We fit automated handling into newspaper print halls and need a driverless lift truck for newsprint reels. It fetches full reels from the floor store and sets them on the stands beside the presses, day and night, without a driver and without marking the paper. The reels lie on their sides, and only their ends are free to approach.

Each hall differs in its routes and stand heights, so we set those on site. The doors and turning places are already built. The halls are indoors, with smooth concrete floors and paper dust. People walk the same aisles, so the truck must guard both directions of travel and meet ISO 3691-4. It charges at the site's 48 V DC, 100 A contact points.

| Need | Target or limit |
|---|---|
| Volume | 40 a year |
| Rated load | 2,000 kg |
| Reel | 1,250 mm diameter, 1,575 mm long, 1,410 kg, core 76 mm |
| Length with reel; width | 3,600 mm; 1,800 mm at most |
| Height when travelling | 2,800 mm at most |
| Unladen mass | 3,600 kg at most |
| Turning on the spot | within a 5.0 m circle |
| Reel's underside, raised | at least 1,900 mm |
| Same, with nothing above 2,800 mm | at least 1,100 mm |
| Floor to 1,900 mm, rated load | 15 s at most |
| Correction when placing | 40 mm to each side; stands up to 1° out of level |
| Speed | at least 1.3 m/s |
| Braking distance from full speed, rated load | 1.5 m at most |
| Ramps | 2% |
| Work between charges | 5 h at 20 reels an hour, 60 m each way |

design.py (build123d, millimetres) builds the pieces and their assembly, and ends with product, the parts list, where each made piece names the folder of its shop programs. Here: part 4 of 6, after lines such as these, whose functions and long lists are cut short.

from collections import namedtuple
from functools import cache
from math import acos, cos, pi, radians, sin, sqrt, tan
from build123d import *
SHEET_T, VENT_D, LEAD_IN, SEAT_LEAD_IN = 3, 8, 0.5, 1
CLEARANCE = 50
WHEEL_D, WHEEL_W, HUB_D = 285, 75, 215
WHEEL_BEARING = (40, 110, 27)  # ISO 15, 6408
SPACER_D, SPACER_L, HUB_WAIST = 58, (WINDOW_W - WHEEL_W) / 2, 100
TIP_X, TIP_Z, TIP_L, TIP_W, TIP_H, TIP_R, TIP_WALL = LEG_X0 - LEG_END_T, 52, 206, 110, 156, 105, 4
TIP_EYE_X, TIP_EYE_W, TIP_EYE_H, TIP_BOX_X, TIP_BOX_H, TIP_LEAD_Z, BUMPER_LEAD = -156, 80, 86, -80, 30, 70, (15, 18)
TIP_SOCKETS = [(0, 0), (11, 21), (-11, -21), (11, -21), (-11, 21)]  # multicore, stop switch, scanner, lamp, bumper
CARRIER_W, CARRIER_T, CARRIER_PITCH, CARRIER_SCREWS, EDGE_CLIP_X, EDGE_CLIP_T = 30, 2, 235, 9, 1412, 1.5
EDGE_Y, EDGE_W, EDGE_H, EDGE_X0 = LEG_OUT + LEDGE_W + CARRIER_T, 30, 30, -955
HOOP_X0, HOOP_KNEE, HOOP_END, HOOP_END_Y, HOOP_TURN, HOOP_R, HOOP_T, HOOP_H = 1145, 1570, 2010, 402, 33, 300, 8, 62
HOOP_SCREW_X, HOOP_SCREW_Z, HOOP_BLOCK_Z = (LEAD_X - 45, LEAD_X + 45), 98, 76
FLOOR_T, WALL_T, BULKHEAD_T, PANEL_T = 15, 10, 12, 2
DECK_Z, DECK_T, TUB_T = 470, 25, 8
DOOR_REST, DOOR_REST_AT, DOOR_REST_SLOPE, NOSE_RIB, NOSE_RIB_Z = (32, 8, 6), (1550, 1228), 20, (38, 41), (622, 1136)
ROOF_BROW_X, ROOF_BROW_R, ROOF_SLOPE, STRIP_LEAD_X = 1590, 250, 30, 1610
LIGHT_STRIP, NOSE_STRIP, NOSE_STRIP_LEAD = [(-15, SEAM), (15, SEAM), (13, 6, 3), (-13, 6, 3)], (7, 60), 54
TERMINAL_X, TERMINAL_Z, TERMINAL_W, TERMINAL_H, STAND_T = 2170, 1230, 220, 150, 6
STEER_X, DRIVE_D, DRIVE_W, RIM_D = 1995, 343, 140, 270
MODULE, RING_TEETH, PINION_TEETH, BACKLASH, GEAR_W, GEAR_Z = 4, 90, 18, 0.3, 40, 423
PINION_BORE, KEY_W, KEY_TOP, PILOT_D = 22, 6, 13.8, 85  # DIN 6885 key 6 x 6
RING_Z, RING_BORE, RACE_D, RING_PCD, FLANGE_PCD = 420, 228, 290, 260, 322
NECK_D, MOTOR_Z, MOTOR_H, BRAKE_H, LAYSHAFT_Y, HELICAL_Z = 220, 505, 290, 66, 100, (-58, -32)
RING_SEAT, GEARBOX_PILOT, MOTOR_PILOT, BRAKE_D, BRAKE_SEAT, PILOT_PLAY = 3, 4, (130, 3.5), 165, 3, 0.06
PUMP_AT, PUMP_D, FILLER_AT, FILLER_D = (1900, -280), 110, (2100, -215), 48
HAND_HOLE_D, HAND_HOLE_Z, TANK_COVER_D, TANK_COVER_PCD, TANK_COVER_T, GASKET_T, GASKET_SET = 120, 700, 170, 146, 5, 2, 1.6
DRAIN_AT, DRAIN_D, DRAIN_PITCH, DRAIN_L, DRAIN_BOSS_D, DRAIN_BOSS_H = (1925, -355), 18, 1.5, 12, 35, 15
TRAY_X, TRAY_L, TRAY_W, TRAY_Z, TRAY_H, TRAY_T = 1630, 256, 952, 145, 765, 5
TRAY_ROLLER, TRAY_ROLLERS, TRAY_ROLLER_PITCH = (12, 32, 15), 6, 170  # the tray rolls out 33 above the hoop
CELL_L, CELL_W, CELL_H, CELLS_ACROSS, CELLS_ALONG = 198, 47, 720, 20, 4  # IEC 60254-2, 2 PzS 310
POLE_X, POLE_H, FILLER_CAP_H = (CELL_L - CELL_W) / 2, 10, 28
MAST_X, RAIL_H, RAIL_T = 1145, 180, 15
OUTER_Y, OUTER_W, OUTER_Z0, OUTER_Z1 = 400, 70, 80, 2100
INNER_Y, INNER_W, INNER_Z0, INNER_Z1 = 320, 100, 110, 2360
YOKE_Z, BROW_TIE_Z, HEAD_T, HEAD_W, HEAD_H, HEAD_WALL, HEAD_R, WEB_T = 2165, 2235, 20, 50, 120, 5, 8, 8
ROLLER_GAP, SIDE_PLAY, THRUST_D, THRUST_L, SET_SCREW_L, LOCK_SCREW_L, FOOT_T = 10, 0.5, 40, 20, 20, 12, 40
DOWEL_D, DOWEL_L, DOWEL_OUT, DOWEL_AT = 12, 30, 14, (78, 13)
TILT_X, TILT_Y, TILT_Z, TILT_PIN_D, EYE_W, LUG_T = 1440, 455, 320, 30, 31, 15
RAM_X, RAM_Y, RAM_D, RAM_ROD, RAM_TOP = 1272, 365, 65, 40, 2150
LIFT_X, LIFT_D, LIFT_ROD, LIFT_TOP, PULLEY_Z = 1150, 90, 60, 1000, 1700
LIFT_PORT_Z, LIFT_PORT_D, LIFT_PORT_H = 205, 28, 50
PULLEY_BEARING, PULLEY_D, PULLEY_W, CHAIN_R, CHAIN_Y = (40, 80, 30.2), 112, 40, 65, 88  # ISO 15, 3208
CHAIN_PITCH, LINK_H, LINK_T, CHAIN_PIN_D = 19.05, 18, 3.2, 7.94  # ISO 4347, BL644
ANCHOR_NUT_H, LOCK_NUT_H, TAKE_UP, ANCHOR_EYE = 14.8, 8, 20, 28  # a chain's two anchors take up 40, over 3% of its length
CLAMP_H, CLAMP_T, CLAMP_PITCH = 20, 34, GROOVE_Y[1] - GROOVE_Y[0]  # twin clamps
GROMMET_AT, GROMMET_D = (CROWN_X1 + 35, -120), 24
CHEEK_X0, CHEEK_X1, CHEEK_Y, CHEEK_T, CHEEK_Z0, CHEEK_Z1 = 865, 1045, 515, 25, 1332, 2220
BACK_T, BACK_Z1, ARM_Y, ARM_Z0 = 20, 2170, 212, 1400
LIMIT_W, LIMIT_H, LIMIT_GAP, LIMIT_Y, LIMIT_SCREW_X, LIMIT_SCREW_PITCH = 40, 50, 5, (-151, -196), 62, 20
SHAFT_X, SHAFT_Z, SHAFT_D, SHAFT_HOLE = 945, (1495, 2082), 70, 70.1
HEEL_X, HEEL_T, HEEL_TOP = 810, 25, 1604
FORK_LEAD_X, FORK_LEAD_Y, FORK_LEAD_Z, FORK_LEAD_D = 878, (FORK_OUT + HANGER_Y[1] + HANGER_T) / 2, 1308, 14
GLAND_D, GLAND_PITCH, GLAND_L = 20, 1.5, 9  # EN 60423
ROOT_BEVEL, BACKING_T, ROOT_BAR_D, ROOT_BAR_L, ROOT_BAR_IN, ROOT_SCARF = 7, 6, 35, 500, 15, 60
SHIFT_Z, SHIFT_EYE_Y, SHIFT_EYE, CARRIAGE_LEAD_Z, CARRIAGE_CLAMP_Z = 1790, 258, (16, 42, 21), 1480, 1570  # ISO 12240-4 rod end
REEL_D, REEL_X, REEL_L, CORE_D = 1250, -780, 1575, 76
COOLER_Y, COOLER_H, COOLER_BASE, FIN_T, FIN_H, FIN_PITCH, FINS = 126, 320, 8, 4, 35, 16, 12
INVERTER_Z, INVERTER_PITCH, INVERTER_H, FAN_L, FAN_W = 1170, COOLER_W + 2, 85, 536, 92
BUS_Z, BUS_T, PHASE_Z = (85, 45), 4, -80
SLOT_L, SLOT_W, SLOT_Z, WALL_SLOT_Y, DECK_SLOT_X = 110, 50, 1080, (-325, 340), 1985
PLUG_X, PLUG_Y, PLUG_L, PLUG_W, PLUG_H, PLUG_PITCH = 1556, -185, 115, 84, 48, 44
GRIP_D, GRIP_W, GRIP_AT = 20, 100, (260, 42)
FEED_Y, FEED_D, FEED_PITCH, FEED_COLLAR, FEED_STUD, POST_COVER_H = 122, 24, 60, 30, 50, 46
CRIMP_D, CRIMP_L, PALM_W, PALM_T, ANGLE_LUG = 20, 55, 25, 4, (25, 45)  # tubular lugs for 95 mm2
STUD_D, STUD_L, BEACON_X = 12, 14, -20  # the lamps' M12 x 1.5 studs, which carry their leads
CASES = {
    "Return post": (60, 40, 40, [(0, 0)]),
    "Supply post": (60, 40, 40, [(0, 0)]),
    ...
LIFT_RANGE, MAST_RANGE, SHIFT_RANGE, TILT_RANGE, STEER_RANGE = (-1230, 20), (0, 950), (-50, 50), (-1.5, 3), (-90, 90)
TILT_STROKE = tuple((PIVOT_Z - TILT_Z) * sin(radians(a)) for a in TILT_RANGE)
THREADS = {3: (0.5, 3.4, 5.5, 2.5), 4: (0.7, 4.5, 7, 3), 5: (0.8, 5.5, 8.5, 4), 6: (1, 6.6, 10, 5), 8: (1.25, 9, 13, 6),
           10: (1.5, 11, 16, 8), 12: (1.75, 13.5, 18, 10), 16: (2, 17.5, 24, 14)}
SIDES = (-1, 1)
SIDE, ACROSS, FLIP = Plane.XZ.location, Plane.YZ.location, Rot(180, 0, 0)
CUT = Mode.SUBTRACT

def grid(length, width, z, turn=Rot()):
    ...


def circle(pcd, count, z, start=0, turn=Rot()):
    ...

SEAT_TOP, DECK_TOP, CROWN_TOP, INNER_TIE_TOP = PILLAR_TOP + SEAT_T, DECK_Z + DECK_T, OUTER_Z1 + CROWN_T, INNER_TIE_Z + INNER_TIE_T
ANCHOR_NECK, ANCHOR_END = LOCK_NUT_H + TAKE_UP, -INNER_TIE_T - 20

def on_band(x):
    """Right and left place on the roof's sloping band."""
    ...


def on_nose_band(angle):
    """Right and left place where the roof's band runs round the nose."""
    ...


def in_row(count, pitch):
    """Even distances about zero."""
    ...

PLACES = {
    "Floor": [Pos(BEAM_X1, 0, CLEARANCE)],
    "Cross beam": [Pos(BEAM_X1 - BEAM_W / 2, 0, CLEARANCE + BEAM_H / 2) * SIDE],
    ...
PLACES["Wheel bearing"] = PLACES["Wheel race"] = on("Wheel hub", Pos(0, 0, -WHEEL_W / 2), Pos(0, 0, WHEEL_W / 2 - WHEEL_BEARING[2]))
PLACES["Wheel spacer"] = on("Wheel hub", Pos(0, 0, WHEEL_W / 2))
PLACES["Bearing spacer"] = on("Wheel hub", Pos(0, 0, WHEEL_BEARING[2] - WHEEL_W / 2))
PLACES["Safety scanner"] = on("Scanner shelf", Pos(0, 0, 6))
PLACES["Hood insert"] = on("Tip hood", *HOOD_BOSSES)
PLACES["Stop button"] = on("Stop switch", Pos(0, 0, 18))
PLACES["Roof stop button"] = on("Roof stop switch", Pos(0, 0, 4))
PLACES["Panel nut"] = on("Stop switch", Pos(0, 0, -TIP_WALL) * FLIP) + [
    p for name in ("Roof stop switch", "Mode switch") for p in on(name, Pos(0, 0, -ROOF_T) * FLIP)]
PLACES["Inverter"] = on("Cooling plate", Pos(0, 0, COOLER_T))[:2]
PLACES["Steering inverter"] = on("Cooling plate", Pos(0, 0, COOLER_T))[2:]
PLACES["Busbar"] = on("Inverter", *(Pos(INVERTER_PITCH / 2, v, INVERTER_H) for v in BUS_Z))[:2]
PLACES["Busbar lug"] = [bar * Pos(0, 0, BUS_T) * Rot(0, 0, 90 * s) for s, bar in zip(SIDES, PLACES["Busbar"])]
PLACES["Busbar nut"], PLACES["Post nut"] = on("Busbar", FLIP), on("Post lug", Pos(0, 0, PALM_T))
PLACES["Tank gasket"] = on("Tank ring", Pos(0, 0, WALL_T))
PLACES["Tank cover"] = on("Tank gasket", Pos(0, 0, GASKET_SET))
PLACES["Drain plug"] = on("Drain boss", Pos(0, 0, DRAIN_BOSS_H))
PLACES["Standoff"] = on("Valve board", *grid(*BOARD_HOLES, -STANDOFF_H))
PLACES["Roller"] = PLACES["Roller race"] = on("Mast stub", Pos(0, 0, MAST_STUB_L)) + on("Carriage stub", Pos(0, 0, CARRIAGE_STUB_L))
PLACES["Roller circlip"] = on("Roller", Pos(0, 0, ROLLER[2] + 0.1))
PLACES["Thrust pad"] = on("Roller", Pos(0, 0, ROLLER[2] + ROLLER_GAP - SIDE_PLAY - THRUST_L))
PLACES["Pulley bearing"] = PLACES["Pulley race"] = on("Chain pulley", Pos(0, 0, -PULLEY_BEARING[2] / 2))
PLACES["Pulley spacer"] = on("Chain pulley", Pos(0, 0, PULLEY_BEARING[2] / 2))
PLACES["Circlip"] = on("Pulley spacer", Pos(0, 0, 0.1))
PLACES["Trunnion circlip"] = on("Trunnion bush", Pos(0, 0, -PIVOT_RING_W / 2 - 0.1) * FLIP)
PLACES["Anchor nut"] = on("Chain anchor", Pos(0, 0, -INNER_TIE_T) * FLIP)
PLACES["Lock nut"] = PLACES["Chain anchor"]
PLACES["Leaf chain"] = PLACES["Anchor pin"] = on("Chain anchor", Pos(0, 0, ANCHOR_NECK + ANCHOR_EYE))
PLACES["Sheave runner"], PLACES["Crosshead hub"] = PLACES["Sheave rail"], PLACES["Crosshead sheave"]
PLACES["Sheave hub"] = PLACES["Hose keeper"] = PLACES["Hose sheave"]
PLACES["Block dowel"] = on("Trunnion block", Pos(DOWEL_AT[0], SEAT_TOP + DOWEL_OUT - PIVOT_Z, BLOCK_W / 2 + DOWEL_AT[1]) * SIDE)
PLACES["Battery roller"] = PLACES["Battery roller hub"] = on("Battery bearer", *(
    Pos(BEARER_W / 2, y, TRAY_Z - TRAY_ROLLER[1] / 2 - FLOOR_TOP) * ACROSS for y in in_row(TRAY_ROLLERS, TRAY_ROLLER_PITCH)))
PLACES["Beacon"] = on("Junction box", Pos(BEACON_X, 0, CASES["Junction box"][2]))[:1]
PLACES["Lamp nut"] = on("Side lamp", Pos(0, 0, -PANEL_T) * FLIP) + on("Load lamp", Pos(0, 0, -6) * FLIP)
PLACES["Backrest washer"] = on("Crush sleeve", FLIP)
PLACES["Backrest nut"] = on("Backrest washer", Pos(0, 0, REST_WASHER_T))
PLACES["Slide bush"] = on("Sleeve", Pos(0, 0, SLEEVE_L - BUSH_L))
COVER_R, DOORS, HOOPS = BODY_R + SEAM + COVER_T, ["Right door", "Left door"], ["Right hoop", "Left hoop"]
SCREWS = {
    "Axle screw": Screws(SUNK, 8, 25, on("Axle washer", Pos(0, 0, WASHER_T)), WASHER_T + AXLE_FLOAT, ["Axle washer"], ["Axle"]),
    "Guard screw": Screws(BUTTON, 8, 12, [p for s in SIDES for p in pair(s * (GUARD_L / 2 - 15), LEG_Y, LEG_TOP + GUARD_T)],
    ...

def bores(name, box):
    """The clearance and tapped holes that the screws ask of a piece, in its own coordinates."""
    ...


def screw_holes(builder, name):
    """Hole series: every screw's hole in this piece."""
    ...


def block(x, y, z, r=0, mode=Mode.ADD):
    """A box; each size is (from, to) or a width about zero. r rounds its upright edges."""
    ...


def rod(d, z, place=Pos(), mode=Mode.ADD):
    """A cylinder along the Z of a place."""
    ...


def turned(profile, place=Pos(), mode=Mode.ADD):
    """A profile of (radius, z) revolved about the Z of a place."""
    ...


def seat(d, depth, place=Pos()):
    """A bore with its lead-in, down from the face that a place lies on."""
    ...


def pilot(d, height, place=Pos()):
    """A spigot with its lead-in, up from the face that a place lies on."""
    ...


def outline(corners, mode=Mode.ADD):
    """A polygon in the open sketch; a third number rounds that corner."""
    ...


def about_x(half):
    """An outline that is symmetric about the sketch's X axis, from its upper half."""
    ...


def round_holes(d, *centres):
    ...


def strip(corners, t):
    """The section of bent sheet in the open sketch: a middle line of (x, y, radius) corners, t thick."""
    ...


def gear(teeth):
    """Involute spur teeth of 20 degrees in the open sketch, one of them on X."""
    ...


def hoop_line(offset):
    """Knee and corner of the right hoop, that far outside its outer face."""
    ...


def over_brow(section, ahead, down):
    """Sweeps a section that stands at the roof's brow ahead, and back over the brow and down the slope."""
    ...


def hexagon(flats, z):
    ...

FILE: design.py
def make_wheel_hub():
    bore, w, r = WHEEL_BEARING[1] / 2 - 0.01, WHEEL_W / 2, HUB_D / 2
    shoulder = w - WHEEL_BEARING[2]
    with BuildPart() as hub:
        turned(about_x([(HUB_WAIST / 2, shoulder), (bore, shoulder), (bore, w - 1), (bore + 1, w), (r - 1, w), (r, w - 1)]))
    return hub.part


def make_tyre(bore, d, width):
    with BuildPart() as tyre:
        turned(about_x([(bore / 2, width / 2), (d / 2, width / 2, 5)]))
    return tyre.part


def make_drive_rim():
    r, w = RIM_D / 2, DRIVE_W / 2
    with BuildPart() as rim:
        turned([(40, -10), (r - 14, -10, 8), (r - 12, -w), (r, -w), (r, w), (r - 12, w), (r - 14, 5, 8), (40, 5)])
        screw_holes(rim, "Drive rim")
    return rim.part


# ---------------------------------------------------------------- bought: drive and steering

@cache
def make_slewing_ring():
    r, top = RACE_D / 2 - 0.05, DECK_Z + RING_SEAT - RING_Z
    with BuildPart() as inner:
        turned([(RING_BORE / 2, 6), (r, 6), (r, 19), (r + 5, 24), (r, 29), (r, top - LEAD_IN), (r - LEAD_IN, top), (RING_BORE / 2, top)])
        screw_holes(inner, "Slewing ring")
    return inner.part


@cache
def make_ring_gear():
    r, top = RACE_D / 2, GEAR_Z + GEAR_W - RING_Z
    with BuildPart() as outer:
        with BuildSketch():
            gear(RING_TEETH)
        extrude(amount=top)
        turned([(0, 0), (r, 0), (r, 19), (r + 5, 24), (r, 29), (r, top), (0, top)], mode=CUT)
        screw_holes(outer, "Ring gear")
    return outer.part


@cache
def make_gearbox_case():
    axle, neck = DRIVE_D / 2 - RING_Z, MOTOR_Z - RING_Z
    output = Pos(0, 0, axle) * Rot(-90, 0, 0)
    with BuildPart() as case:
        turned([(0, -68), (135, -68), (145, -55), (145, -20), (175, -20), (175, 0), (NECK_D / 2, 0), (NECK_D / 2, neck), (0, neck)])
        pilot(RACE_D - PILOT_PLAY, GEARBOX_PILOT)  # centres in the ring gear
        seat(MOTOR_PILOT[0] + PILOT_PLAY, MOTOR_PILOT[1] + 0.5, Pos(0, 0, neck))
        rod(166, (-68, -20), Pos(0, LAYSHAFT_Y))
        with BuildSketch(Plane.XZ.offset(-78)):
            outline([(-60, -30), (60, -30), (88, axle - 85, 75), (-88, axle - 85, 75)])
        extrude(amount=-57)
        turned([(0, 31), (70, 31), (82, 78), (82, 95), (0, 95)], output)
        turned([(0, 31), (30.05, 31), (30.05, 79.9), (75, 79.9), (75, 88.1), (0, 88.1)], output, CUT)
        rod(50.1, (HELICAL_Z[0] - 0.1, neck), mode=CUT)
        rod(153, (HELICAL_Z[0] - 0.1, HELICAL_Z[1] + 0.1), Pos(0, LAYSHAFT_Y), CUT)
        rod(22.1, (axle + 50, -22), Pos(0, LAYSHAFT_Y), CUT)
        rod(30, (axle + 48, axle + 78), Pos(0, LAYSHAFT_Y), CUT)
        block((-207, -170), 24, (-20, -4))  # steering lug
        screw_holes(case, "Gearbox case")
    return case.part


def keyed(d, key_w, key_top, z, mode=Mode.ADD):
    rod(d, z, mode=mode)
    block((0, key_top), key_w, z, mode=mode)


def make_gearbox_input():
    with BuildPart() as socket:
        rod(50, (RING_Z + HELICAL_Z[0] - MOTOR_Z, -5))
        keyed(28, 8, 17.3, (-52, -5), CUT)
        seat(28, 2, Pos(0, 0, -5))
    return socket.part


def make_gearbox_shaft():
    with BuildPart() as shaft:
        rod(22, (DRIVE_D / 2 - RING_Z + 52, -23))
        rod(149, HELICAL_Z)
    return shaft.part


@cache
def make_gearbox_output():
    with BuildPart() as hub:
        turned([(0, -88), (73, -88), (73, -80), (30, -80), (30, -30), (75, -30), (75, -10), (39.95, -10), (39.95, 5), (39, 6), (0, 6)])
        screw_holes(hub, "Gearbox output")
    return hub.part


@cache
def make_traction_stator():
    top = MOTOR_H + BRAKE_SEAT
    with BuildPart() as stator:
        turned([(0, 0), (NECK_D / 2, 0), (NECK_D / 2, 15), (100, 15), (100, top - 6), (94, top), (0, top)])
        pilot(*MOTOR_PILOT, FLIP)
        seat(BRAKE_D + PILOT_PLAY, BRAKE_SEAT, Pos(0, 0, top))
        rod(30.1, 2 * top, mode=CUT)
        rod(112, (30, MOTOR_H - 30), mode=CUT)
        for place in circle(194, 4, 0, 45):
            rod(24, (15, top), place, CUT)
        block((90, 130), 90, (MOTOR_H - 70, MOTOR_H - 10), 6)  # terminal box
        for y in (-28, 0, 28):
            rod(16, (MOTOR_H - 10, MOTOR_H + 5), Pos(115, y))
        screw_holes(stator, "Traction stator")
    return stator.part


def make_traction_rotor():
    with BuildPart() as rotor:
        rod(110, (30.1, MOTOR_H - 30.1))
        rod(30, (-5, MOTOR_H + 1))
        keyed(27.98, 7.98, 17, (-44, -5))
        pilot(27.98, 6, Pos(0, 0, -44) * FLIP)
        keyed(19.98, 5.98, 12.5, (MOTOR_H + 1, MOTOR_H + 20))
        rod(12, (MOTOR_H + 20, MOTOR_H + BRAKE_H + 25))
    return rotor.part


@cache
def make_brake():
    with BuildPart() as brake:
        turned([(63, 0), (BRAKE_D / 2, 0), (BRAKE_D / 2, BRAKE_H), (16, BRAKE_H), (16, 15.2), (63, 15.2)])
        screw_holes(brake, "Brake")
    return brake.part


def make_brake_disc():
    with BuildPart() as disc:
        rod(124, (1, 15))
        keyed(20, 6, 12.8, (1, 15), CUT)
    return disc.part


def make_traction_encoder():
    with BuildPart() as encoder:
        block(20, 84, (0, 3), 4)
        rod(58, (0, 36))
        rod(12.1, (0, 28), mode=CUT)
        rod(14, (36, 46))  # M12 socket
        screw_holes(encoder, "Traction encoder")
    return encoder.part


def steering_flange():
    block(108, 108, (0, 12), 10)
    pilot(PILOT_D, 18, FLIP)


def make_steering_motor():
    with BuildPart() as motor:
        steering_flange()
        rod(90, (12, 125))  # planetary head
        block(80, 80, (125, 260), 10)
        rod(60, (260, 290))  # motor encoder
        rod(20, (290, 305))  # hybrid socket
        rod(30.1, (-18, 30), mode=CUT)
        screw_holes(motor, "Steering motor")
    return motor.part


def make_steering_encoder():
    with BuildPart() as encoder:
        steering_flange()
        rod(70, (12, 45))  # bearing block
        rod(58, (45, 90))
        rod(14, (25, 45), Pos(0, 0, 70) * Rot(-90, 0, 0))  # M12 socket
        rod(30.1, (-18, 30), mode=CUT)
        screw_holes(encoder, "Steering encoder")
    return encoder.part


@cache
def make_steering_shaft():
    with BuildPart() as shaft:
        rod(30, (GEAR_W, DECK_TOP - GEAR_Z + 29.9))
        keyed(PINION_BORE - 0.02, KEY_W - 0.02, KEY_TOP - 0.3, (0.5, GEAR_W))
        screw_holes(shaft, "Steering shaft")
    return shaft.part


# ---------------------------------------------------------------- bought: hydraulics and chain anchors

PISTON_L, CYLINDER_BASE = 30, 40
PORTS = [(y, z) for z in (78, 38) for y in in_row(4, 44)]  # ISO 1179, G3/8 with faces of 30, on the manifold's back
COILS = [(y, z) for y in (-63, -21, 21, 63) for z in (38, 78)]  # two each for free lift, mast lift, tilt and side shift


def barrel(d, bore, rod_d, ends, room):
    """A cylinder's tube between two ends, with the room that its piston sweeps."""
    turned([(0, ends[0]), (d / 2 - 1, ends[0]), (d / 2, ends[0] + 1), (d / 2, ends[1] - 2), (d / 2 - 2, ends[1]), (rod_d / 2 + 0.05, ends[1]),
            (rod_d / 2 + 0.05, room[1]), (bore / 2, room[1]), (bore / 2, room[0]), (0, room[0])])


def piston(bore, rod_d, start, end):
    rod(bore - 0.1, (start, start + PISTON_L))
    rod(rod_d, (start, end))


def swept(start, stroke):
    return start + stroke[0], start + PISTON_L + stroke[1]


RAM_PISTON_Z = RAM_TOP - 200 - MAST_RANGE[1]
LIFT_STROKE = tuple(v / 2 for v in LIFT_RANGE)
LIFT_PISTON_Z = LIFT_TOP - 160
TILT_PISTON, TILT_SENSOR = 85, 90


@cache
def make_ram_barrel():
    with BuildPart() as tube:
        barrel(RAM_D, 50, RAM_ROD, (0, RAM_TOP - OUTER_Z0), swept(RAM_PISTON_Z - OUTER_Z0, MAST_RANGE))
        rod(42, (CYLINDER_BASE, RAM_PISTON_Z - OUTER_Z0), mode=CUT)
        screw_holes(tube, "Ram barrel")
    return tube.part


@cache
def make_ram_rod():
    with BuildPart() as ram:
        piston(50, RAM_ROD, RAM_PISTON_Z - YOKE_Z, 0)
        screw_holes(ram, "Ram rod")
    return ram.part


@cache
def make_lift_barrel():
    """Its port, an elbow with the burst valve in it, opens under the piston's lowest place."""
    foot = INNER_Z0 + FOOT_T
    room, port = swept(LIFT_PISTON_Z - foot, LIFT_STROKE), Pos(0, 0, LIFT_PORT_Z - foot)
    with BuildPart() as tube:
        barrel(LIFT_D, 75, LIFT_ROD, (0, LIFT_TOP - foot), room)
        block((0, CHAIN_R + LIFT_PORT_D / 2), LIFT_PORT_D, (LIFT_PORT_Z - foot - 15, LIFT_PORT_Z - foot + 15), 10)
        rod(LIFT_PORT_D - 4, (0, LIFT_PORT_H), port * Pos(CHAIN_R, 0))
        rod(12, (-7, LIFT_PORT_H), port * Pos(CHAIN_R, 0), CUT)
        rod(10, (0, CHAIN_R), port * ACROSS, CUT)
        rod(40, (LIFT_PORT_Z - foot - 8, room[0]), mode=CUT)
        screw_holes(tube, "Lift barrel")
    return tube.part


def make_lift_rod():
    width = 2 * CHAIN_Y - PULLEY_BEARING[2]
    with BuildPart() as ram:
        piston(75, LIFT_ROD, LIFT_PISTON_Z - PULLEY_Z, -40)
        block(76, 120, (-50, 40), 10)  # crosshead
        rod(52, width, SIDE)
        rod(PULLEY_BEARING[0] + 0.03, width, SIDE, CUT)
    return ram.part


def make_tilt_barrel():
    with BuildPart() as tube:
        barrel(62, 50, 30, (42, 200), swept(TILT_PISTON, TILT_STROKE))
        rod(56, EYE_W - 1, SIDE)
        block(44, EYE_W - 1, (0, 42))
        rod(TILT_PIN_D, EYE_W, SIDE, CUT)
        for z in (58, 170):
            rod(20, (28, 42), Pos(0, 0, z) * ACROSS)  # G1/4 ports
        rod(14, (28, 42), Pos(0, 0, TILT_SENSOR) * ACROSS)  # M12 socket of the stroke sensor
    return tube.part


def make_tilt_rod():
    with BuildPart() as ram:
        piston(50, 30, TILT_PISTON - TILT_X + MAST_X, -35)
        rod(56, EYE_W - 1, SIDE)
        block(40, EYE_W - 1, (-35, 0))
        rod(TILT_PIN_D, EYE_W, SIDE, CUT)
    return ram.part


def make_shift_barrel():
    foot = CHEEK_X1 - BACK_T - SHAFT_X
    with BuildPart() as tube:
        barrel(62, 50, 25, (-95, 105), swept(-PISTON_L / 2, SHIFT_RANGE))
        block((27, foot - 15), 26, 160)
        block((foot - 15, foot), 140, 160)
        for z in (-78, 78):
            rod(20, (28, 42), Pos(0, 0, z) * SIDE)  # G1/4 ports
        screw_holes(tube, "Shift barrel")
    return tube.part


def make_shift_rod():
    bore, d, width = SHIFT_EYE
    eye = Pos(0, 0, SHIFT_EYE_Y) * ACROSS
    with BuildPart() as ram:
        piston(50, 25, -PISTON_L / 2, SHIFT_EYE_Y - d)
        block(width - 6, 20, (SHIFT_EYE_Y - d, SHIFT_EYE_Y), 3)
        rod(d, width - 6, eye)
        rod(bore + 8, width, eye)
        rod(bore + 0.05, width, eye, CUT)
    return ram.part


def make_pump_unit():
    """Immersed pump and manifold with relief valve and four proportional sections; the load-holding valves seat without current"""
    with BuildPart() as unit:
        rod(PUMP_D, (-160, 0))
        rod(26, (-330, 0))  # suction pipe
        rod(70, (-375, -330))  # strainer
        block(190, 220, (0, 15), 8)
        block(140, 176, (15, 100), 4)
        for y, z in PORTS:
            rod(30, (-85, -70), Pos(0, y, z) * ACROSS)
        for y, z in COILS:
            rod(36, (70, 120), Pos(0, y, z) * ACROSS)
        screw_holes(unit, "Pump unit")
    return unit.part


def make_oil_filler():
    with BuildPart() as filler:
        turned([(0, -100), (FILLER_D / 2, -100), (FILLER_D / 2, 0), (42, 0), (42, 4), (22, 4), (22, 20), (30, 20), (30, 52, 6), (0, 52)])
        rod(5, (-200, 0))  # dipstick
        screw_holes(filler, "Oil filler")
    return filler.part


def make_drain_plug():
    with BuildPart() as plug:
        rod(DRAIN_D, (-DRAIN_L, 0))
        rod(24, (0, 4))
        with BuildSketch(Plane.XY.offset(4)):
            RegularPolygon(4, 6, major_radius=False)
        extrude(amount=-8, mode=CUT)
    return plug.part


def make_tank_gasket():
    with BuildPart() as gasket:
        with BuildSketch():
            Circle(TANK_COVER_D / 2)
            Circle(HAND_HOLE_D / 2, mode=CUT)
            round_holes(THREADS[6][1], *circle(TANK_COVER_PCD, 8, 0, 22.5))
        extrude(amount=GASKET_T)
    return gasket.part


def make_pump_motor():
    with BuildPart() as motor:
        block(140, 176, (0, 12), 4)
        turned([(0, 0), (66, 0), (66, 20), (85, 30), (85, 255, 12), (0, 255)])
        for x in (-35, 0, 35):
            rod(16, (255, 268), Pos(x, 45))
        screw_holes(motor, "Pump motor")
    return motor.part


def make_hose_coupling():
    with BuildPart() as coupling:
        rod(18, (-80, 0))
        hexagon(24, (0, 10))
        hexagon(22, (14, 30))
        rod(19, (10, 74))
        rod(8, (-80, 74), mode=CUT)
    return coupling.part


def make_chain_anchor():
    eye = ANCHOR_NECK + ANCHOR_EYE
    with BuildPart() as anchor:
        block(26, 32, (ANCHOR_NECK, eye + LINK_H / 2), 3)
        rod(16, (ANCHOR_END, ANCHOR_NECK))
        for s in SIDES:
            block(26, (s * 2 * LINK_T - LINK_T - 0.1, s * 2 * LINK_T + LINK_T + 0.1), (eye - LINK_H / 2 - 1, eye + LINK_H), mode=CUT)
        rod(8, 32, Pos(0, 0, eye) * SIDE, CUT)
    return anchor.part


def make_leaf_chain():
    """The last two links, laced 4 x 4; the run between a chain's ends is drawn with the hoses"""
    with BuildPart() as chain:
        for link, leaves in enumerate(([(-3, 2), (1, 2)], [(-4, 1), (-1, 2), (3, 1)])):
            for first, count in leaves:
                with BuildSketch(Plane.XZ.offset(first * LINK_T)):
                    with Locations((0, (link + 0.5) * CHAIN_PITCH)):
                        SlotCenterToCenter(CHAIN_PITCH, LINK_H, rotation=90)
                extrude(amount=count * LINK_T)
        rod(8, 8 * LINK_T, SIDE, CUT)
    return chain.part


def make_anchor_pin():
    """With its head, and its washer and split pin as a second head"""
    with BuildPart() as pin:
        turned(about_x([(CHAIN_PIN_D / 2, 16.2), (6, 16.2), (6, 19), (0, 19)]), SIDE)
    return pin.part


# ---------------------------------------------------------------- bought: battery, controls, sensors, lamps

def make_battery_tray():
    with BuildPart() as tray:
        block(TRAY_L, TRAY_W, (0, TRAY_H), 5)
        block(TRAY_L - 2 * TRAY_T, TRAY_W - 2 * TRAY_T, (TRAY_T, TRAY_H), mode=CUT)
        rod(28, TRAY_W, Pos(0, 0, TRAY_H - 27) * SIDE, CUT)  # lifting holes
    return tray.part


def make_battery_cell():
    with BuildPart() as cell:
        block(CELL_L - 0.4, CELL_W - 0.4, (0, CELL_H))
        for place in grid(2 * POLE_X, 0, CELL_H):
            rod(20, (0, POLE_H), place)
        rod(22, (CELL_H, CELL_H + FILLER_CAP_H))  # float cap of the watering line
    return cell.part


def make_cell_link():
    with BuildPart() as link:
        for place in grid(CELL_W, 0, 0):
            rod(24, (0, 16), place)
        rod(12, CELL_W, Pos(0, 0, 8) * ACROSS)
    return link.part


def make_battery_socket():
    with BuildPart() as socket:
        block(PLUG_W + 28, (-PLUG_L, 0), (0, 4), 3)
        block(PLUG_W, (-PLUG_L, 0), (4, PLUG_H), 3)
        block(PLUG_W - 13.8, (-35, 0), (11.9, PLUG_H - 5.9), mode=CUT)
        screw_holes(socket, "Battery socket")
    return socket.part


def make_battery_plug():
    """Its handle's bar stands midway between shelf and tray, with room for the fingers all round."""
    reach, drop = GRIP_AT
    with BuildPart() as plug:
        block(PLUG_W, (0, PLUG_L), (6, PLUG_H), 3)
        block(PLUG_W - 14, (-34, 0), (12, PLUG_H - 6))
        block(GRIP_W + 20, (PLUG_L - 40, PLUG_L - 10), (6, 18))
        for x in (-GRIP_W / 2 - 10, GRIP_W / 2):
            with BuildSketch(Plane.YZ.offset(x)):
                strip([(PLUG_L - 10, 12), (reach - 35, 12, 20), GRIP_AT], 12)
            extrude(amount=10)
        rod(GRIP_D, GRIP_W + 20, Pos(0, reach, drop) * ACROSS)
    return plug.part


def make_post_lug():
    with BuildPart() as lug:
        block(PALM_W, (-13, 25), (0, PALM_T), 4)
        rod(CRIMP_D - 1, (-CRIMP_L, -20), Pos(0, 0, CRIMP_D / 2) * SIDE)
        rod(13, (0, PALM_T), mode=CUT)
    return lug.part


def make_busbar_lug():
    offset, height = ANGLE_LUG
    with BuildPart() as lug:
        block(PALM_W, (-13, offset + 11), (0, PALM_T), 4)
        rod(CRIMP_D, (0, height), Pos(0, offset))
        rod(10.5, (0, PALM_T), mode=CUT)
    return lug.part


def make_door_rest():
    length, width, height = DOOR_REST
    with BuildPart() as rest:
        block(length, width, (0, height), 2)
    return rest.part


def make_fork_gland():
    elbow = FORK_LEAD_X - HEEL_X - HEEL_T - BACK_T
    with BuildPart() as gland:
        rod(GLAND_D, (-GLAND_L, 0))
        hexagon(24, (0, 8))
        turned([(0, 8), (11, 8), (11, elbow + 13, 5), (0, elbow + 13)])
        turned([(0, 0), (10, 0), (10, 14), (11.5, 14), (11.5, 28, 3), (0, 28)], Pos(0, 0, elbow) * ACROSS)
        rod(16, (-GLAND_L, elbow + 9), mode=CUT)
        turned([(0, 0), (7.5, 0), (7.5, 20), (3, 20), (3, 28), (0, 28)], Pos(0, 0, elbow) * ACROSS, CUT)
    return gland.part


def make_lead_bush():
    r = FORK_LEAD_D / 2
    with BuildPart() as bush:
        turned([(4, 2), (r + 2, 2, 1), (r + 2, 0), (r + 0.02, 0), (r + 0.02, 1 - BACKING_T), (r - 0.5, -BACKING_T), (4, -BACKING_T)])
    return bush.part


def make_edge_clip():
    """Holds the safety edge down where it leaves the straight of the hoop."""
    foot = CLEARANCE + EDGE_H - HOOP_SCREW_Z
    with BuildPart() as clip:
        block(20, (foot, 11), (0, EDGE_CLIP_T))
        block(20, (foot, foot + EDGE_CLIP_T), (0, EDGE_W / 2))
        screw_holes(clip, "Edge clip")
    return clip.part


def make_charging_collector():
    with BuildPart() as collector:
        block(160, 130, (0, 10), 8)
        for s in SIDES:
            block(100, (s * 35 - 15, s * 35 + 15), (10, 28), 5)  # sprung shoes
        screw_holes(collector, "Charging collector")
    return collector.part


def make_case(name):
    length, width, height, terminals = CASES[name]
    with BuildPart() as case:
        block(length, width, (0, 4), 3)
        block(length - 24, width, (4, height), 4)
        for x, y in terminals:
            rod(14, (height, height + 8), Pos(x, y))
        if name.endswith("post"):  # sealed through the shelf, with a stud below
            rod(FEED_D, (-FEED_COLLAR, 0))
            rod(12, (-FEED_STUD, 0))
        if name == "Junction box":
            rod(STUD_D, (height - STUD_L - 4, height), Pos(BEACON_X, 0), CUT)
        screw_holes(case, name)
    return case.part


@cache
def make_inverter(name, width):
    with BuildPart() as inverter:
        block(width, 230, (0, 9), 6)
        block(width - 6, 198, (9, INVERTER_H - 15), 12)
        for x, y in [*((0, v) for v in BUS_Z), *((u, PHASE_Z) for u in (-35, 0, 35))]:
            rod(20, (INVERTER_H - 15, INVERTER_H), Pos(x, y))
        block(50, (-30, -8), (INVERTER_H - 15, INVERTER_H), 3)  # keyed signal socket
        screw_holes(inverter, name)
    return inverter.part


def make_control_rail():
    """EN 60715 top-hat rail, 35 x 7.5."""
    with BuildPart() as rail:
        with BuildSketch(Plane.XZ):
            half = [(13.5, 0), (13.5, 6.5), (17.5, 6.5), (17.5, 7.5), (12.5, 7.5), (12.5, 1)]
            outline([*half, *((-x, z) for x, z in reversed(half))])
        extrude(amount=55, both=True)
        screw_holes(rail, "Control rail")
    return rail.part


def make_safety_controller():
    with BuildPart() as controller:
        block(96, 90, (3, 120), 3)
        block(35.2, 90, (6.4, 7.5), mode=CUT)
        block(33.8, 90, (3, 6.4), mode=CUT)
        for x in (-32, 0, 32):
            block((x - 7, x + 7), 80, (120, 130))  # plug-in terminals
    return controller.part


def make_fan():
    """Draws from the drive's room through a guard and blows up into the fins; the drum is plain"""
    with BuildPart() as fan:
        block((1, FAN_W), FAN_L, (-FAN_W, 0))
        block((3, FAN_W - 2), FAN_L - 10, (2 - FAN_W, -16), mode=CUT)
        block((3, FIN_H), FAN_L - 10, (-16, 0), mode=CUT)  # outlet
        for z in in_row(6, 11):
            block((FAN_W - 2, FAN_W), FAN_L - 30, (z - 57, z - 49), mode=CUT)  # inlet
        rod(60, FAN_L - 10, Pos(FAN_W / 2 + 6, 0, -53) * SIDE)
        screw_holes(fan, "Fan")
    return fan.part


@cache
def make_terminal():
    with BuildPart() as terminal:
        block(TERMINAL_W, TERMINAL_H, (0, 48), 8)
        block((-95, 55), 110, (46, 48), 3, CUT)  # screen
        for y in (-35, 0, 35):
            rod(22, (48, 54), Pos(82, y))  # key switch, reset, hand control socket
        screw_holes(terminal, "Terminal")
    return terminal.part


@cache
def make_safety_scanner():
    with BuildPart() as scanner:
        block((-62, 0), 102, (0, 28), 8)
        block((-62, -42), 50, (28, 98), 4)  # the spine leaves 270 degrees free
        turned([(0, 0), (46, 0), (46, 28), (36, 32), (45, 78), (47, 80), (47, 92), (0, 92)])
        screw_holes(scanner, "Safety scanner")
    return scanner.part


def make_tip_scanner():
    """Looks aft through the hood's slot, and across the mouth between the legs through its side windows."""
    r = TIP_EYE_W / 2
    with BuildPart() as scanner:
        turned([(0, 0), (r, 0), (r, 40), (28, 42), (34, 72), (34, TIP_EYE_H, 4), (0, TIP_EYE_H)])
        block((0, r), TIP_EYE_W, (0, 40))
        block((24, r), 40, (40, TIP_EYE_H - 4), 4)
        screw_holes(scanner, "Tip scanner")
    return scanner.part


def make_tip_box():
    """Everything in a leg's tip plugs in here"""
    with BuildPart() as box:
        block(44, 64, (0, TIP_BOX_H - 8), 4)
        for x, y in TIP_SOCKETS:
            rod(14, (TIP_BOX_H - 8, TIP_BOX_H), Pos(x, y))
        screw_holes(box, "Tip box")
    return box.part


@cache
def make_navigation_laser():
    with BuildPart() as laser:
        block(106, 106, (0, 85), 12)
        turned([(0, 85), (48, 85), (48, 105), (42, 108), (46, 160), (46, 170, 5), (0, 170)])
        rod(14, (50, 65), Pos(0, 0, 55) * SIDE)  # M12 socket
        screw_holes(laser, "Navigation laser")
    return laser.part


def make_grommet(wall):
    r = GROMMET_D / 2
    with BuildPart() as grommet:
        turned([(5, 2), (r + 3, 2, 1), (r + 3, 0), (r, 0), (r, -wall), (r + 1, -wall), (r - 1, -wall - 3), (5, -wall - 3)])
    return grommet.part


def make_slot_grommet():
    with BuildPart() as grommet:
        for grow, z, height, mode in ((6, 0, 2, Mode.ADD), (0, 0, -WALL_T, Mode.ADD), (2, -WALL_T, -2, Mode.ADD), (-10, 2, -WALL_T - 4, CUT)):
            with BuildSketch(Plane.XY.offset(z)):
                SlotOverall(SLOT_L + grow, SLOT_W + grow)
            extrude(amount=height, mode=mode)
    return grommet.part


def make_twin_clamp(d):
    with BuildPart() as clamp:
        block(56, 30, (0, CLAMP_T), 3)
        for place in grid(CLAMP_PITCH, 0, CLAMP_H):
            rod(d + 0.2, 30, place * SIDE, CUT)
        rod(THREADS[6][1], (0, CLAMP_T), mode=CUT)
    return clamp.part


def make_height_encoder():
    with BuildPart() as encoder:
        block(92, 72, (0, 4), 4)
        block(66, 72, (4, 56), 10)
        screw_holes(encoder, "Height encoder")
    return encoder.part


def make_limit_switch():
    """Senses through its face at X = 0, which overhangs the plate that carries it"""
    with BuildPart() as switch:
        block((0, LIMIT_SCREW_X + 8), LIMIT_W, (0, 4), 3)
        block((0, LIMIT_W), LIMIT_W, (4, LIMIT_H), 3)
        screw_holes(switch, "Limit switch")
    return switch.part


@cache
def make_photocell(name, height):
    with BuildPart() as cell:
        block(46, 70, (0, height), 4)
        screw_holes(cell, name)
    return cell.part


def make_stop_switch(collar_d, collar_h):
    with BuildPart() as switch:
        turned([(0, -45), (11, -45), (11, 0), (collar_d / 2, 0), (collar_d / 2 - 1, collar_h), (0, collar_h)])
    return switch.part


def make_stop_button():
    with BuildPart() as button:
        turned([(0, 0), (11, 0), (11, 3), (15.5, 4), (15, 21, 5), (0, 21)])
    return button.part


def make_mode_switch():
    with BuildPart() as switch:
        turned([(0, -45), (11, -45), (11, 0), (18, 0), (17, 8), (13, 9), (12, 22, 4), (0, 22)])
    return switch.part


def make_lamp(d, height):
    with BuildPart() as lamp:
        turned([(0, 0), (d / 2, 0), (d / 2 - 1, height, 5), (0, height)])
        rod(STUD_D, (-STUD_L, 0))
    return lamp.part


def make_side_lamp():
    with BuildPart() as lamp:
        block(84, 32, (0, 10), 5)
        fillet(lamp.edges().group_by(Axis.Z)[-1], 3)
        rod(STUD_D, (-STUD_L, 0))
    return lamp.part


def make_tip_lamp():
    with BuildPart() as lamp:
        with BuildSketch(Plane(Rot(0, 0, 90) * SIDE)):
            outline(about_x([(TIP_R + 0.1, 26), (TIP_R + 4, 24, 2)]))
        revolve(axis=Axis.Z, revolution_arc=74)
    return lamp.part

def make_right_light_strip():
    with BuildPart() as lamp:
        with BuildSketch(Plane(PLACES["Roof"][0].inverse() * on_band(ROOF_BROW_X)[0] * ACROSS), mode=Mode.PRIVATE) as section:
            outline(LIGHT_STRIP)
        over_brow(section.sketch, 45, 8)
    return lamp.part


def make_nose_light_strip():
    with BuildPart() as lamp:
        with BuildSketch(Plane(PLACES["Roof"][0].inverse() * on_nose_band(NOSE_STRIP[0])[0] * ACROSS)):
            outline(LIGHT_STRIP)
        revolve(axis=Axis.Z, revolution_arc=NOSE_STRIP[1] - NOSE_STRIP[0])
    return lamp.part


def make_tip_bumper():
    with BuildPart() as bumper:
        with BuildSketch(Plane.XY.offset(-4)):
            outline(about_x([(0, 52), (-44, 48, 25)]))
        extrude(amount=46)
        fillet([e for e in bumper.edges().filter_by(Plane.XY) if e.center().X < -1], 8)
        screw_holes(bumper, "Tip bumper")
    return bumper.part


def make_safety_edge():
    knee, corner = hoop_line(EDGE_W / 2 + 0.1)
    with BuildPart() as edge:
        with BuildSketch():
            strip([(EDGE_X0 - HOOP_X0, knee[1]), knee, (corner[0] - 15, corner[1] - 15 * tan(radians(HOOP_TURN)))], EDGE_W)
        extrude(amount=EDGE_H / 2, both=True)
        fillet([e for e in edge.edges() if e.length > 2 * EDGE_W], 10)
    return edge.part


def make_reel():
    with BuildPart() as reel:
        turned([(CORE_D / 2, 0), (REEL_D / 2, 0, 4), (REEL_D / 2, REEL_L, 4), (CORE_D / 2, REEL_L)])
    return reel.part


# ---------------------------------------------------------------- parts list

BLACK, SILVER, GREY = "#161618 paint", "#d2ced3 paint", "#7b7e85 paint"
S355, S235, C45, CRMO = "structural steel S355", "mild steel S235", "steel C45", "alloy steel 42CrMo4"
CHASSIS = ["Floor", "Cross beam", "Beam cap", "Knee", "Pillar", "Pillar seat", "Leg", "Leg nose plate", "Leg tail plate", "Gusset", "Ledge",
           "Hoop block", "Hoop lug", "Tilt lug", "Bay wall", "Bulkhead", "Shelf", "Mast wall", "Tub", "Right skirt", "Left skirt", "Skirt corner",
           "Scanner shelf", "Deck block", "Deck ledge", "Roof post", "Conduit", "Battery slide", "Laser pole", "Laser plate"]
DECK, TANK = ["Drive deck", "Steering stop", "Deck post"], ["Pump deck", "Tank wall", "Tank shell", "Tank floor", "Tank ring", "Drain boss"]
OUTER_MAST = ["Outer rail", "Mast foot", "Outer tie", "Crown web", "Crown", "Lifting eye", "Trunnion pad", "Trunnion", "Tilt stub", "Hose bracket"]
INNER_MAST = ["Inner rail", "Inner foot", "Inner tie", "Ram yoke", "Brow tie", "Mast stub", "Rail tab"]
MAST_HEAD = ["Head plate", "Head beam", "Head cap"]
CARRIAGE = ["Carriage back", "Carriage cheek", "Carriage top", "Carriage sill", "Roller arm", "Carriage stub", "Anchor lug"]
CRADLE = ["Heel plate", "Heel rib", "Heel block", "Hanger", "Shift lug", "Sleeve", "Fork sole", "Right saddle", "Left saddle", "Heel cheek",
          "Root bar", "Root backing"]
BACKREST = ["Backrest post", "Backrest bar", "Backrest sheet"]
GUARD, SHOE = ["Wheel guard", "Guard cheek"], ["Tip shoe", "Shoe cheek"]
END_WASHERS = ["Axle washer", "Stub washer", "Pin washer"]
WELDED = CHASSIS + TANK + OUTER_MAST + INNER_MAST + MAST_HEAD + CARRIAGE + CRADLE + BACKREST + GUARD + SHOE

MADE = {name: {"folder": "end_washer" if name in END_WASHERS else name.lower().replace(" ", "_"), "material": material, "finish": finish}
        for material, finish, names in [
    (S355, BLACK, CHASSIS + TANK + OUTER_MAST + INNER_MAST + MAST_HEAD + CARRIAGE + CRADLE + DECK + HOOPS + ["Trunnion block", "Skirt", "Battery bearer"]),
    (S235, BLACK, GUARD + ["Conduit", "Crown web", "Side panel", "Battery keeper", "Terminal stand", "Laser tray", "Shaft cover",
                           "Sheave track", "Sheave bar", "Clamp bar", "Hose keeper", "Tank cover", *TANK[1:]]),
    (S235, GREY, SHOE),
    (C45, "zinc steel", END_WASHERS + ["Wheel spacer", "Bearing spacer", "Pulley spacer"]),
    (S235, "zinc steel", ["Pinion washer"]),
    (C45, "blackened steel", ["Chain pulley", "Trunnion washer"]),
    (CRMO, "zinc steel", ["Axle", "Tilt pin", "Pulley axle"]),
    (CRMO, "blackened steel", ["Pinion"]),
    ("hardened shaft steel", "steel", ["Guide shaft"]),
    ("phosphor bronze", "bronze", ["Thrust pad"]),
    ("copper", "copper", ["Busbar"]),
    ("aluminium 6061-T6", "aluminium", BACKREST),
    ("aluminium 6063-T6", "aluminium", ["Cooling plate", "Edge carrier"]),
    ("aluminium 5052-H32", "#5a6478 paint", ["Rating plate"]),
    ("ABS", SILVER, DOORS + ["Nose cover", "Nose rib"]),
    ("ABS", "#2c2e32 paint", ["Roof"]),
    ("PA12", GREY, ["Tip hood"]),
    ("PA12", "white plastic", ["Post cover"]),
    ("FR4", "green plastic", ["Valve board"]),
] for name in names}

# Each bought unit with its parts: finish and grams
UNITS = {
    "load wheel 285 x 75, polyurethane cast on iron, bore 110, 19 kN": {"Wheel hub": (BLACK, 14700), "Load tyre": ("#4a2c1e plastic", 2600)},
    "polyurethane drive wheel 343 x 140": {"Drive rim": ("dark grey paint", 15000), "Drive tyre": ("#4a2c1e plastic", 5900)},
    "ball bearing 6408-2RS 40x110x27": {"Wheel bearing": ("steel", 820), "Wheel race": ("steel", 410)},
    "double-row ball bearing 3208-2RS 40x80x30.2": {"Pulley bearing": ("steel", 410), "Pulley race": ("steel", 210)},
    "sealed mast roller bearing 60x149x43": {"Roller": ("steel", 3300), "Roller race": ("steel", 1150)},
    "circlip DIN 472 80x2.5": {"Circlip": ("blackened steel", 22)},
    "circlip DIN 472 75x2.5": {"Trunnion circlip": ("blackened steel", 19)},
    "circlip DIN 471 60x2": {"Roller circlip": ("blackened steel", 13)},
    "PTFE-lined spherical plain bearing GE 50, 50x75x35": {"Trunnion bush": ("steel", 310), "Trunnion race": ("steel", 250)},
    "PTFE-lined bronze plain bush 70x80x50, friction under 0.1": {"Slide bush": ("bronze", 500)},
    "sealed needle support roller NATR12, 12x32x15": {"Battery roller": ("steel", 48), "Battery roller hub": ("steel", 18)},
    "twin polyamide hose sheave 200 on sealed ball bearings": {"Hose sheave": ("black plastic", 1900), "Sheave hub": ("steel", 220)},
    "twin polyamide hose sheave 170 on sealed ball bearings": {"Crosshead sheave": ("black plastic", 1350), "Crosshead hub": ("steel", 220)},
    "ball rail guide size 20, 593 long, with end stops": {"Sheave rail": ("steel", 1400), "Sheave runner": ("steel", 400)},
    "sealed ball slewing bearing, 90 teeth module 4": {"Slewing ring": ("steel", 8500), "Ring gear": ("steel", 11500)},
    "helical bevel drive gearbox 20:1 with taper roller output": {
        "Gearbox case": ("dark grey paint", 44000), "Gearbox input": ("steel", 1800), "Gearbox shaft": ("steel", 4000),
        "Gearbox output": ("steel", 5300)},
    "AC traction motor 48 V 5 kW, 24 N m": {"Traction stator": ("aluminium", 29000), "Traction rotor": ("steel", 14000)},
    "spring-applied brake 24 V 50 W, set to 40 N m": {"Brake": ("zinc steel", 6000), "Brake disc": ("steel", 600)},
    "hollow-shaft sine-cosine safety encoder 24 V, PL d": {"Traction encoder": ("black plastic", 250)},
    "steering servomotor 48 V 750 W with 60:1 planetary gearbox": {"Steering motor": ("black paint", 7600), "Steering shaft": ("steel", 450)},
    "absolute encoder CANopen Safety 24 V, PL d, with bearing block": {"Steering encoder": ("aluminium", 1300), "Encoder shaft": ("steel", 450)},
    "tank-top hydraulic power unit 48 V 7 kW, 24 L/min, 180 bar, with valves and filter": {
        "Pump unit": ("aluminium", 18000), "Pump motor": ("black paint", 33000)},
    "hydraulic plunger cylinder 40, stroke 950, with burst valve": {"Ram barrel": (BLACK, 25000), "Ram rod": ("chrome", 11500)},
    "hydraulic cylinder 75/60, stroke 625, with crosshead and burst valve": {"Lift barrel": (BLACK, 18000), "Lift rod": ("blackened steel", 23000)},
    "double-acting hydraulic cylinder 50/30, stroke 63, with spherical eyes and stroke sensor": {
        "Tilt barrel": (BLACK, 2800), "Tilt rod": ("chrome", 1600)},
    "double-acting hydraulic cylinder 50/25, stroke 100, with stroke sensor": {"Shift barrel": (BLACK, 6200), "Shift rod": ("chrome", 1500)},
    "hydraulic bulkhead coupling 12L with hose ferrules": {"Hose coupling": ("zinc steel", 280)},
    "bulkhead lock nut M18x1.5": {"Coupling nut": ("zinc steel", 15)},
    "leaf chain BL644 with two M16 anchors and their pins": {
        "Chain anchor": ("blackened steel", 390), "Leaf chain": ("blackened steel", 110), "Anchor pin": ("blackened steel", 18)},
    "filler breather with strainer and dipstick": {"Oil filler": ("zinc steel", 250)},
    "magnetic drain plug DIN 908 M18x1.5 with bonded seal": {"Drain plug": ("zinc steel", 32)},
    "flat NBR gasket 120x170x2": {"Tank gasket": ("black rubber", 30)},
    "lead-acid traction battery 48 V 310 Ah with central watering": {
        "Battery tray": (BLACK, 84000), "Battery cell": ("dark grey plastic", 19500), "Cell link": ("black plastic", 90)},
    "sprung charging collector 48 V 100 A": {"Charging collector": ("copper", 1100)},
    "battery connector 48 V 640 A with pull handle, EN 1175": {
        "Battery socket": ("dark grey plastic", 450), "Battery plug": ("dark grey plastic", 550)},
    "sealed feed-through terminal post M12, 500 A, black": {"Return post": ("black plastic", 220)},
    "sealed feed-through terminal post M12, 500 A, red": {"Supply post": ("#b01c24 plastic", 220)},
    "tubular cable lug 95 mm2, M12": {"Post lug": ("copper", 55)},
    "tubular cable lug 95 mm2, M10, angled 90 degrees": {"Busbar lug": ("copper", 60)},
    "inclination sensor CANopen 24 V": {"Inclinometer": ("black plastic", 110)},
    "twin hose clamp 10 with steel cover plate": {"Twin clamp": ("blackened steel", 55)},
    "twin hose clamp 14 with steel cover plate": {"Ram hose clamp": ("blackened steel", 55)},
    "twin hose clamp 12 with steel cover plate": {"Shift hose clamp": ("blackened steel", 55)},
    "twin hose clamp 16 with steel cover plate": {"Lift hose clamp": ("blackened steel", 55)},
    "twin cable clamp 10 with steel cover plate": {"Lead clamp": ("blackened steel", 55)},
    "elbow cable gland M20x1.5": {"Fork gland": ("brass", 110)},
    "brass push-in cable bush 8x14x6": {"Lead bush": ("brass", 8)},
    "angle clip 20 wide for a safety edge": {"Edge clip": ("zinc steel", 10)},
    "rubber cable grommet 10x24 for a 10 mm wall": {"Pillar grommet": ("black rubber", 7)},
    "oval rubber grommet 110x50": {"Slot grommet": ("black rubber", 25)},
    "support ring DIN 988 S 50x62x3": {"Trunnion shim": ("steel", 24)},
    "self-adhesive rubber buffer 32x8x6": {"Door rest": ("#7b7e85 plastic", 2)},
    "panel nut M12x1.5": {"Lamp nut": ("zinc steel", 4)},
    "fuse holder with fuse 80 V 500 A": {"Main fuse": ("black plastic", 300)},
    "fuse block 80 V with fuses of 125 A, 20 A and 5 A": {"Fuse block": ("black plastic", 270)},
    "DC relay 48 V 30 A, coil 48 V 2 W": {"Key relay": ("black plastic", 110)},
    "DC relay 48 V 10 A with forcibly guided contacts, coil 24 V 1 W": {"Precharge relay": ("black plastic", 100)},
    "aluminium-housed resistor 15 ohm 50 W": {"Precharge resistor": ("aluminium", 50)},
    "terminal strip 24 V, 32 ways": {"Terminal strip": ("dark grey plastic", 150)},
    "fuse holder with fuse 80 V 50 A": {"Steering fuse": ("black plastic", 80)},
    "sealed contactor 48 V 500 A with mirror contact, coil 24 V 8 W": {"Contactor": ("black plastic", 750)},
    "DC-DC converter 48 V to 24 V 400 W, fused": {"Converter": ("aluminium", 900)},
    "vehicle computer 24 V 30 W with CAN and wireless LAN": {"Vehicle computer": ("aluminium", 3200)},
    "two-channel safety controller 24 V with relay outputs": {"Safety controller": ("yellow plastic", 600)},
    "top-hat rail EN 60715 35x7.5": {"Control rail": ("zinc steel", 40)},
    "AC motor controller 48 V 275 A with safe torque off": {"Inverter": ("black plastic", 2900)},
    "steering motor controller 48 V 50 A with safe torque off": {"Steering inverter": ("black plastic", 1700)},
    "operator terminal 24 V 10 W with key switch and sounder": {"Terminal": ("black plastic", 1200)},
    "cross-flow fan 24 V 18 W, 250 m3/h, with finger guard": {"Fan": ("aluminium", 1500)},
    "steel spacer sleeve 8.4x12x30": {"Crush sleeve": ("zinc steel", 14)},
    "large washer 6.6x22x2": {"Roof washer": ("blackened steel", 5)},
    "rubber cable grommet 10x24": {"Grommet": ("black rubber", 4)},
    "nylon spacer 3.2x6x10": {"Standoff": ("white plastic", 0.3)},
    "sensor junction box 24 V IP65": {"Junction box": ("black plastic", 300)},
    "safety laser scanner 24 V 4 W, 270 degrees, with switched fields": {"Safety scanner": ("black plastic", 800)},
    "navigation laser scanner 24 V 10 W": {"Navigation laser": ("black plastic", 1500)},
    "draw-wire encoder 24 V, 2 m": {"Height encoder": ("dark grey paint", 600)},
    "inductive proximity sensor 24 V, flush, range 20 mm": {"Limit switch": ("black plastic", 130)},
    "compact safety laser scanner 24 V 4 W, PL d, with switched fields": {"Tip scanner": ("black plastic", 500)},
    "passive distributor box 24 V IP67, four sockets and a 17-pole plug": {"Tip box": ("black plastic", 90)},
    "photoelectric distance sensor 24 V": {"Fork photocell": ("black plastic", 150)},
    "photoelectric load sensor 24 V": {"Load photocell": ("black plastic", 90)},
    "emergency stop switch 22 mm, two contacts, 24 V": {"Stop switch": ("yellow plastic", 45), "Stop button": ("#b01c24 plastic", 12)},
    "emergency stop switch 22 mm with collar disc, two contacts, 24 V": {
        "Roof stop switch": ("yellow plastic", 45), "Roof stop button": ("#b01c24 plastic", 12)},
    "start push button 22 mm, 24 V": {"Mode switch": ("black plastic", 45)},
    "panel nut M22x1.5": {"Panel nut": ("black plastic", 2)},
    "LED beacon red 24 V 2 W": {"Beacon": ("#f0604e plastic", 60)},
    "LED lamp amber 24 V 1 W": {"Load lamp": ("#f6b440 plastic", 20)},
    "LED side marker lamp amber 24 V 1 W": {"Side lamp": ("#e2602c plastic", 30)},
    "curved LED indicator lamp 24 V 2 W, right": {"Tip lamp": ("#8d8f93 plastic", 35)},
    "curved LED indicator lamp 24 V 2 W, left": {"Lit tip lamp": ("#ff7a30 plastic", 35)},
    "LED light strip 24 V 2 W, right": {"Right light strip": ("#c8c8cc plastic", 35)},
    "LED light strip 24 V 2 W, left": {"Left light strip": ("#c8c8cc plastic", 35)},
    "LED light strip 24 V 2 W, curved": {"Nose light strip": ("#c8c8cc plastic", 60)},
    "pressure-sensitive tip bumper 8k2": {"Tip bumper": ("black rubber", 120)},
    "pressure-sensitive safety edge 8k2": {"Safety edge": ("black rubber", 1700)},
    "newsprint reel 1250 x 1575": {"Reel": ("#cdb094 paint", 1410000)},
}


def thread(male, d, pitch, start, end):
    return {"male": male, "d": d, "pitch": pitch, "from": list(start), "to": list(end)}


def parts_list():
    pieces = {**MADE, "Anchor nut": {"bought": "ISO4032 M16"}, "Lock nut": {"bought": "ISO4035 M16"}, "Backrest nut": {"bought": "ISO7040 M8"},
              "Backrest washer": {"bought": "ISO7089 M8"}, "Hood insert": {"bought": "INSERT M4x8"},
              "Block dowel": {"bought": f"ISO2338 {DOWEL_D}x{DOWEL_L}"}, "Busbar nut": {"bought": "ISO4032 M10"}, "Post nut": {"bought": "ISO4032 M12"}}
    for name, row in SCREWS.items():
        pieces[name] = {"bought": f"{row.standard} M{row.d}x{row.length}"}
    for unit, parts in UNITS.items():
        for name, (finish, grams) in parts.items():
            pieces[name] = {"bought": unit, "finish": finish, "grams": grams, "threads": [
                thread(False, b.tap, THREADS[b.tap][0], b.at, b.at + b.along * b.tap_depth)
                for b in bores(name, SHAPES[name].bounding_box()) if b.tap]}
    for name, male, d, pitch, end in [("Stop switch", True, 22, 1.5, -45), ("Roof stop switch", True, 22, 1.5, -45),
                                      ("Mode switch", True, 22, 1.5, -45),
                                      ("Panel nut", False, 22, 1.5, 6), ("Hose coupling", True, 18, 1.5, -80), ("Coupling nut", False, 18, 1.5, 8),
                                      ("Fork gland", True, GLAND_D, GLAND_PITCH, -GLAND_L), ("Lamp nut", False, STUD_D, 1.5, 4),
                                      ("Drain plug", True, DRAIN_D, DRAIN_PITCH, -DRAIN_L),
                                      *((lamp, True, STUD_D, 1.5, -STUD_L) for lamp in ("Beacon", "Load lamp", "Side lamp"))]:
        pieces[name]["threads"] = [thread(male, d, pitch, (0, 0, 0), (0, 0, end))]
    pieces["Chain anchor"]["threads"] = [thread(True, 16, 2, (0, 0, ANCHOR_NECK), (0, 0, ANCHOR_END))]
    for name in ("Return post", "Supply post"):
        pieces[name]["threads"] = [thread(True, 12, THREADS[12][0], (0, 0, -FEED_COLLAR), (0, 0, -FEED_STUD))]
    lid = CASES["Junction box"][2]
    pieces["Junction box"]["threads"] = [thread(False, STUD_D, 1.5, (BEACON_X, 0, lid), (BEACON_X, 0, lid - STUD_L - 4))]
    for name in ("Guard screw", "Panel screw", "Cover screw", "Keeper screw", "Roof screw", "Head screw", "Fork cell screw", "Skirt screw",
                 "Trunnion screw"):
        pieces[name]["finish"] = "blackened steel"
    for name in ("Block screw", "Door screw", "Nose screw", "Hood screw", "Carrier screw", "Clip screw"):
        pieces[name]["finish"] = "zinc steel"
    for name in ("Circlip", "Trunnion circlip", "Roller circlip"):
        pieces[name].update(flexible=True, material="spring steel")
    for name in ("Grommet", "Pillar grommet", "Slot grommet", "Tank gasket", "Door rest"):
        pieces[name]["material"] = "rubber"
    pieces["Reel"].update(prop=True, material="paper")
    return pieces


def every(*names):
    """All copies of these pieces; right before left."""
    return [f"{name}-{k + 1}" for name in names for k in range(len(PLACES.get(name) or SCREWS[name].seats))]


def share(k, count, *names):
    """The k-th of so many equal shares of each piece's copies."""
    return [c for name in names for i, c in enumerate(every(name)) if i * count // len(every(name)) == k]


def join(kind, base, *names):
    """Joins each copy of the named pieces to its own copy of the base."""
    found = []
    for name in names:
        a, b = every(name), every(base)
        count = max(len(a), len(b))
        found += [[a[k * len(a) // count], b[k * len(b) // count], kind] for k in range(count)]
    return found


HANDS = ("right", "left")
ROLLERS = [f"{hand} {height} {frame} roller" for frame in ("mast", "carriage") for hand in HANDS for height in ("lower", "upper")]
BAY_ROLLERS = [f"battery roller {k + 1}" for k in range(2 * TRAY_ROLLERS)]
ROLLER_SEATS = ["Roller race", "Roller circlip", "Thrust pad", "Pad screw", "Pad lock screw"]
CHAIN = ["Chain anchor", "Leaf chain", "Anchor pin"]
CHAIN_ENDS = [*CHAIN, "Anchor nut", "Lock nut"]
SHIFT_CLAMPS, LIFT_CLAMPS = ["Shift hose clamp", "Shift clamp screw"], ["Lift hose clamp", "Lift clamp screw"]
BODIES = {
    "chassis": every(*CHASSIS),
    "drive unit": every("Ring gear", "Gearbox case", "Gearbox screw", "Traction stator", "Motor screw", "Brake", "Brake screw",
                        "Traction encoder", "Encoder screw"),
    "drive wheel": every("Gearbox output", "Drive rim", "Drive tyre", "Wheel screw"),
    "traction rotor": every("Traction rotor", "Gearbox input", "Brake disc"),
    "layshaft": every("Gearbox shaft"),
    "encoder pinion": ["Encoder shaft-1", *share(0, 2, "Pinion", "Pinion washer", "Pinion screw")],
    "steering pinion": ["Steering shaft-1", *share(1, 2, "Pinion", "Pinion washer", "Pinion screw")],
    "outer mast": every(*OUTER_MAST, "Trunnion shim", "Trunnion race", "Trunnion washer", "Trunnion screw", "Stub washer", "Stub screw",
                        "Hose coupling", "Coupling nut", "Ram barrel", "Ram foot screw", "Laser tray", "Tray screw", "Beacon", "Inclinometer",
                        "Sensor screw", "Sheave track", "Track screw", "Clamp bar", "Clamp bar screw", "Sheave rail", "Sheave rail screw")
    + share(0, 2, "Junction box", "Junction screw") + share(0, 3, "Grommet", *SHIFT_CLAMPS, *LIFT_CLAMPS) + share(1, 3, *LIFT_CLAMPS),
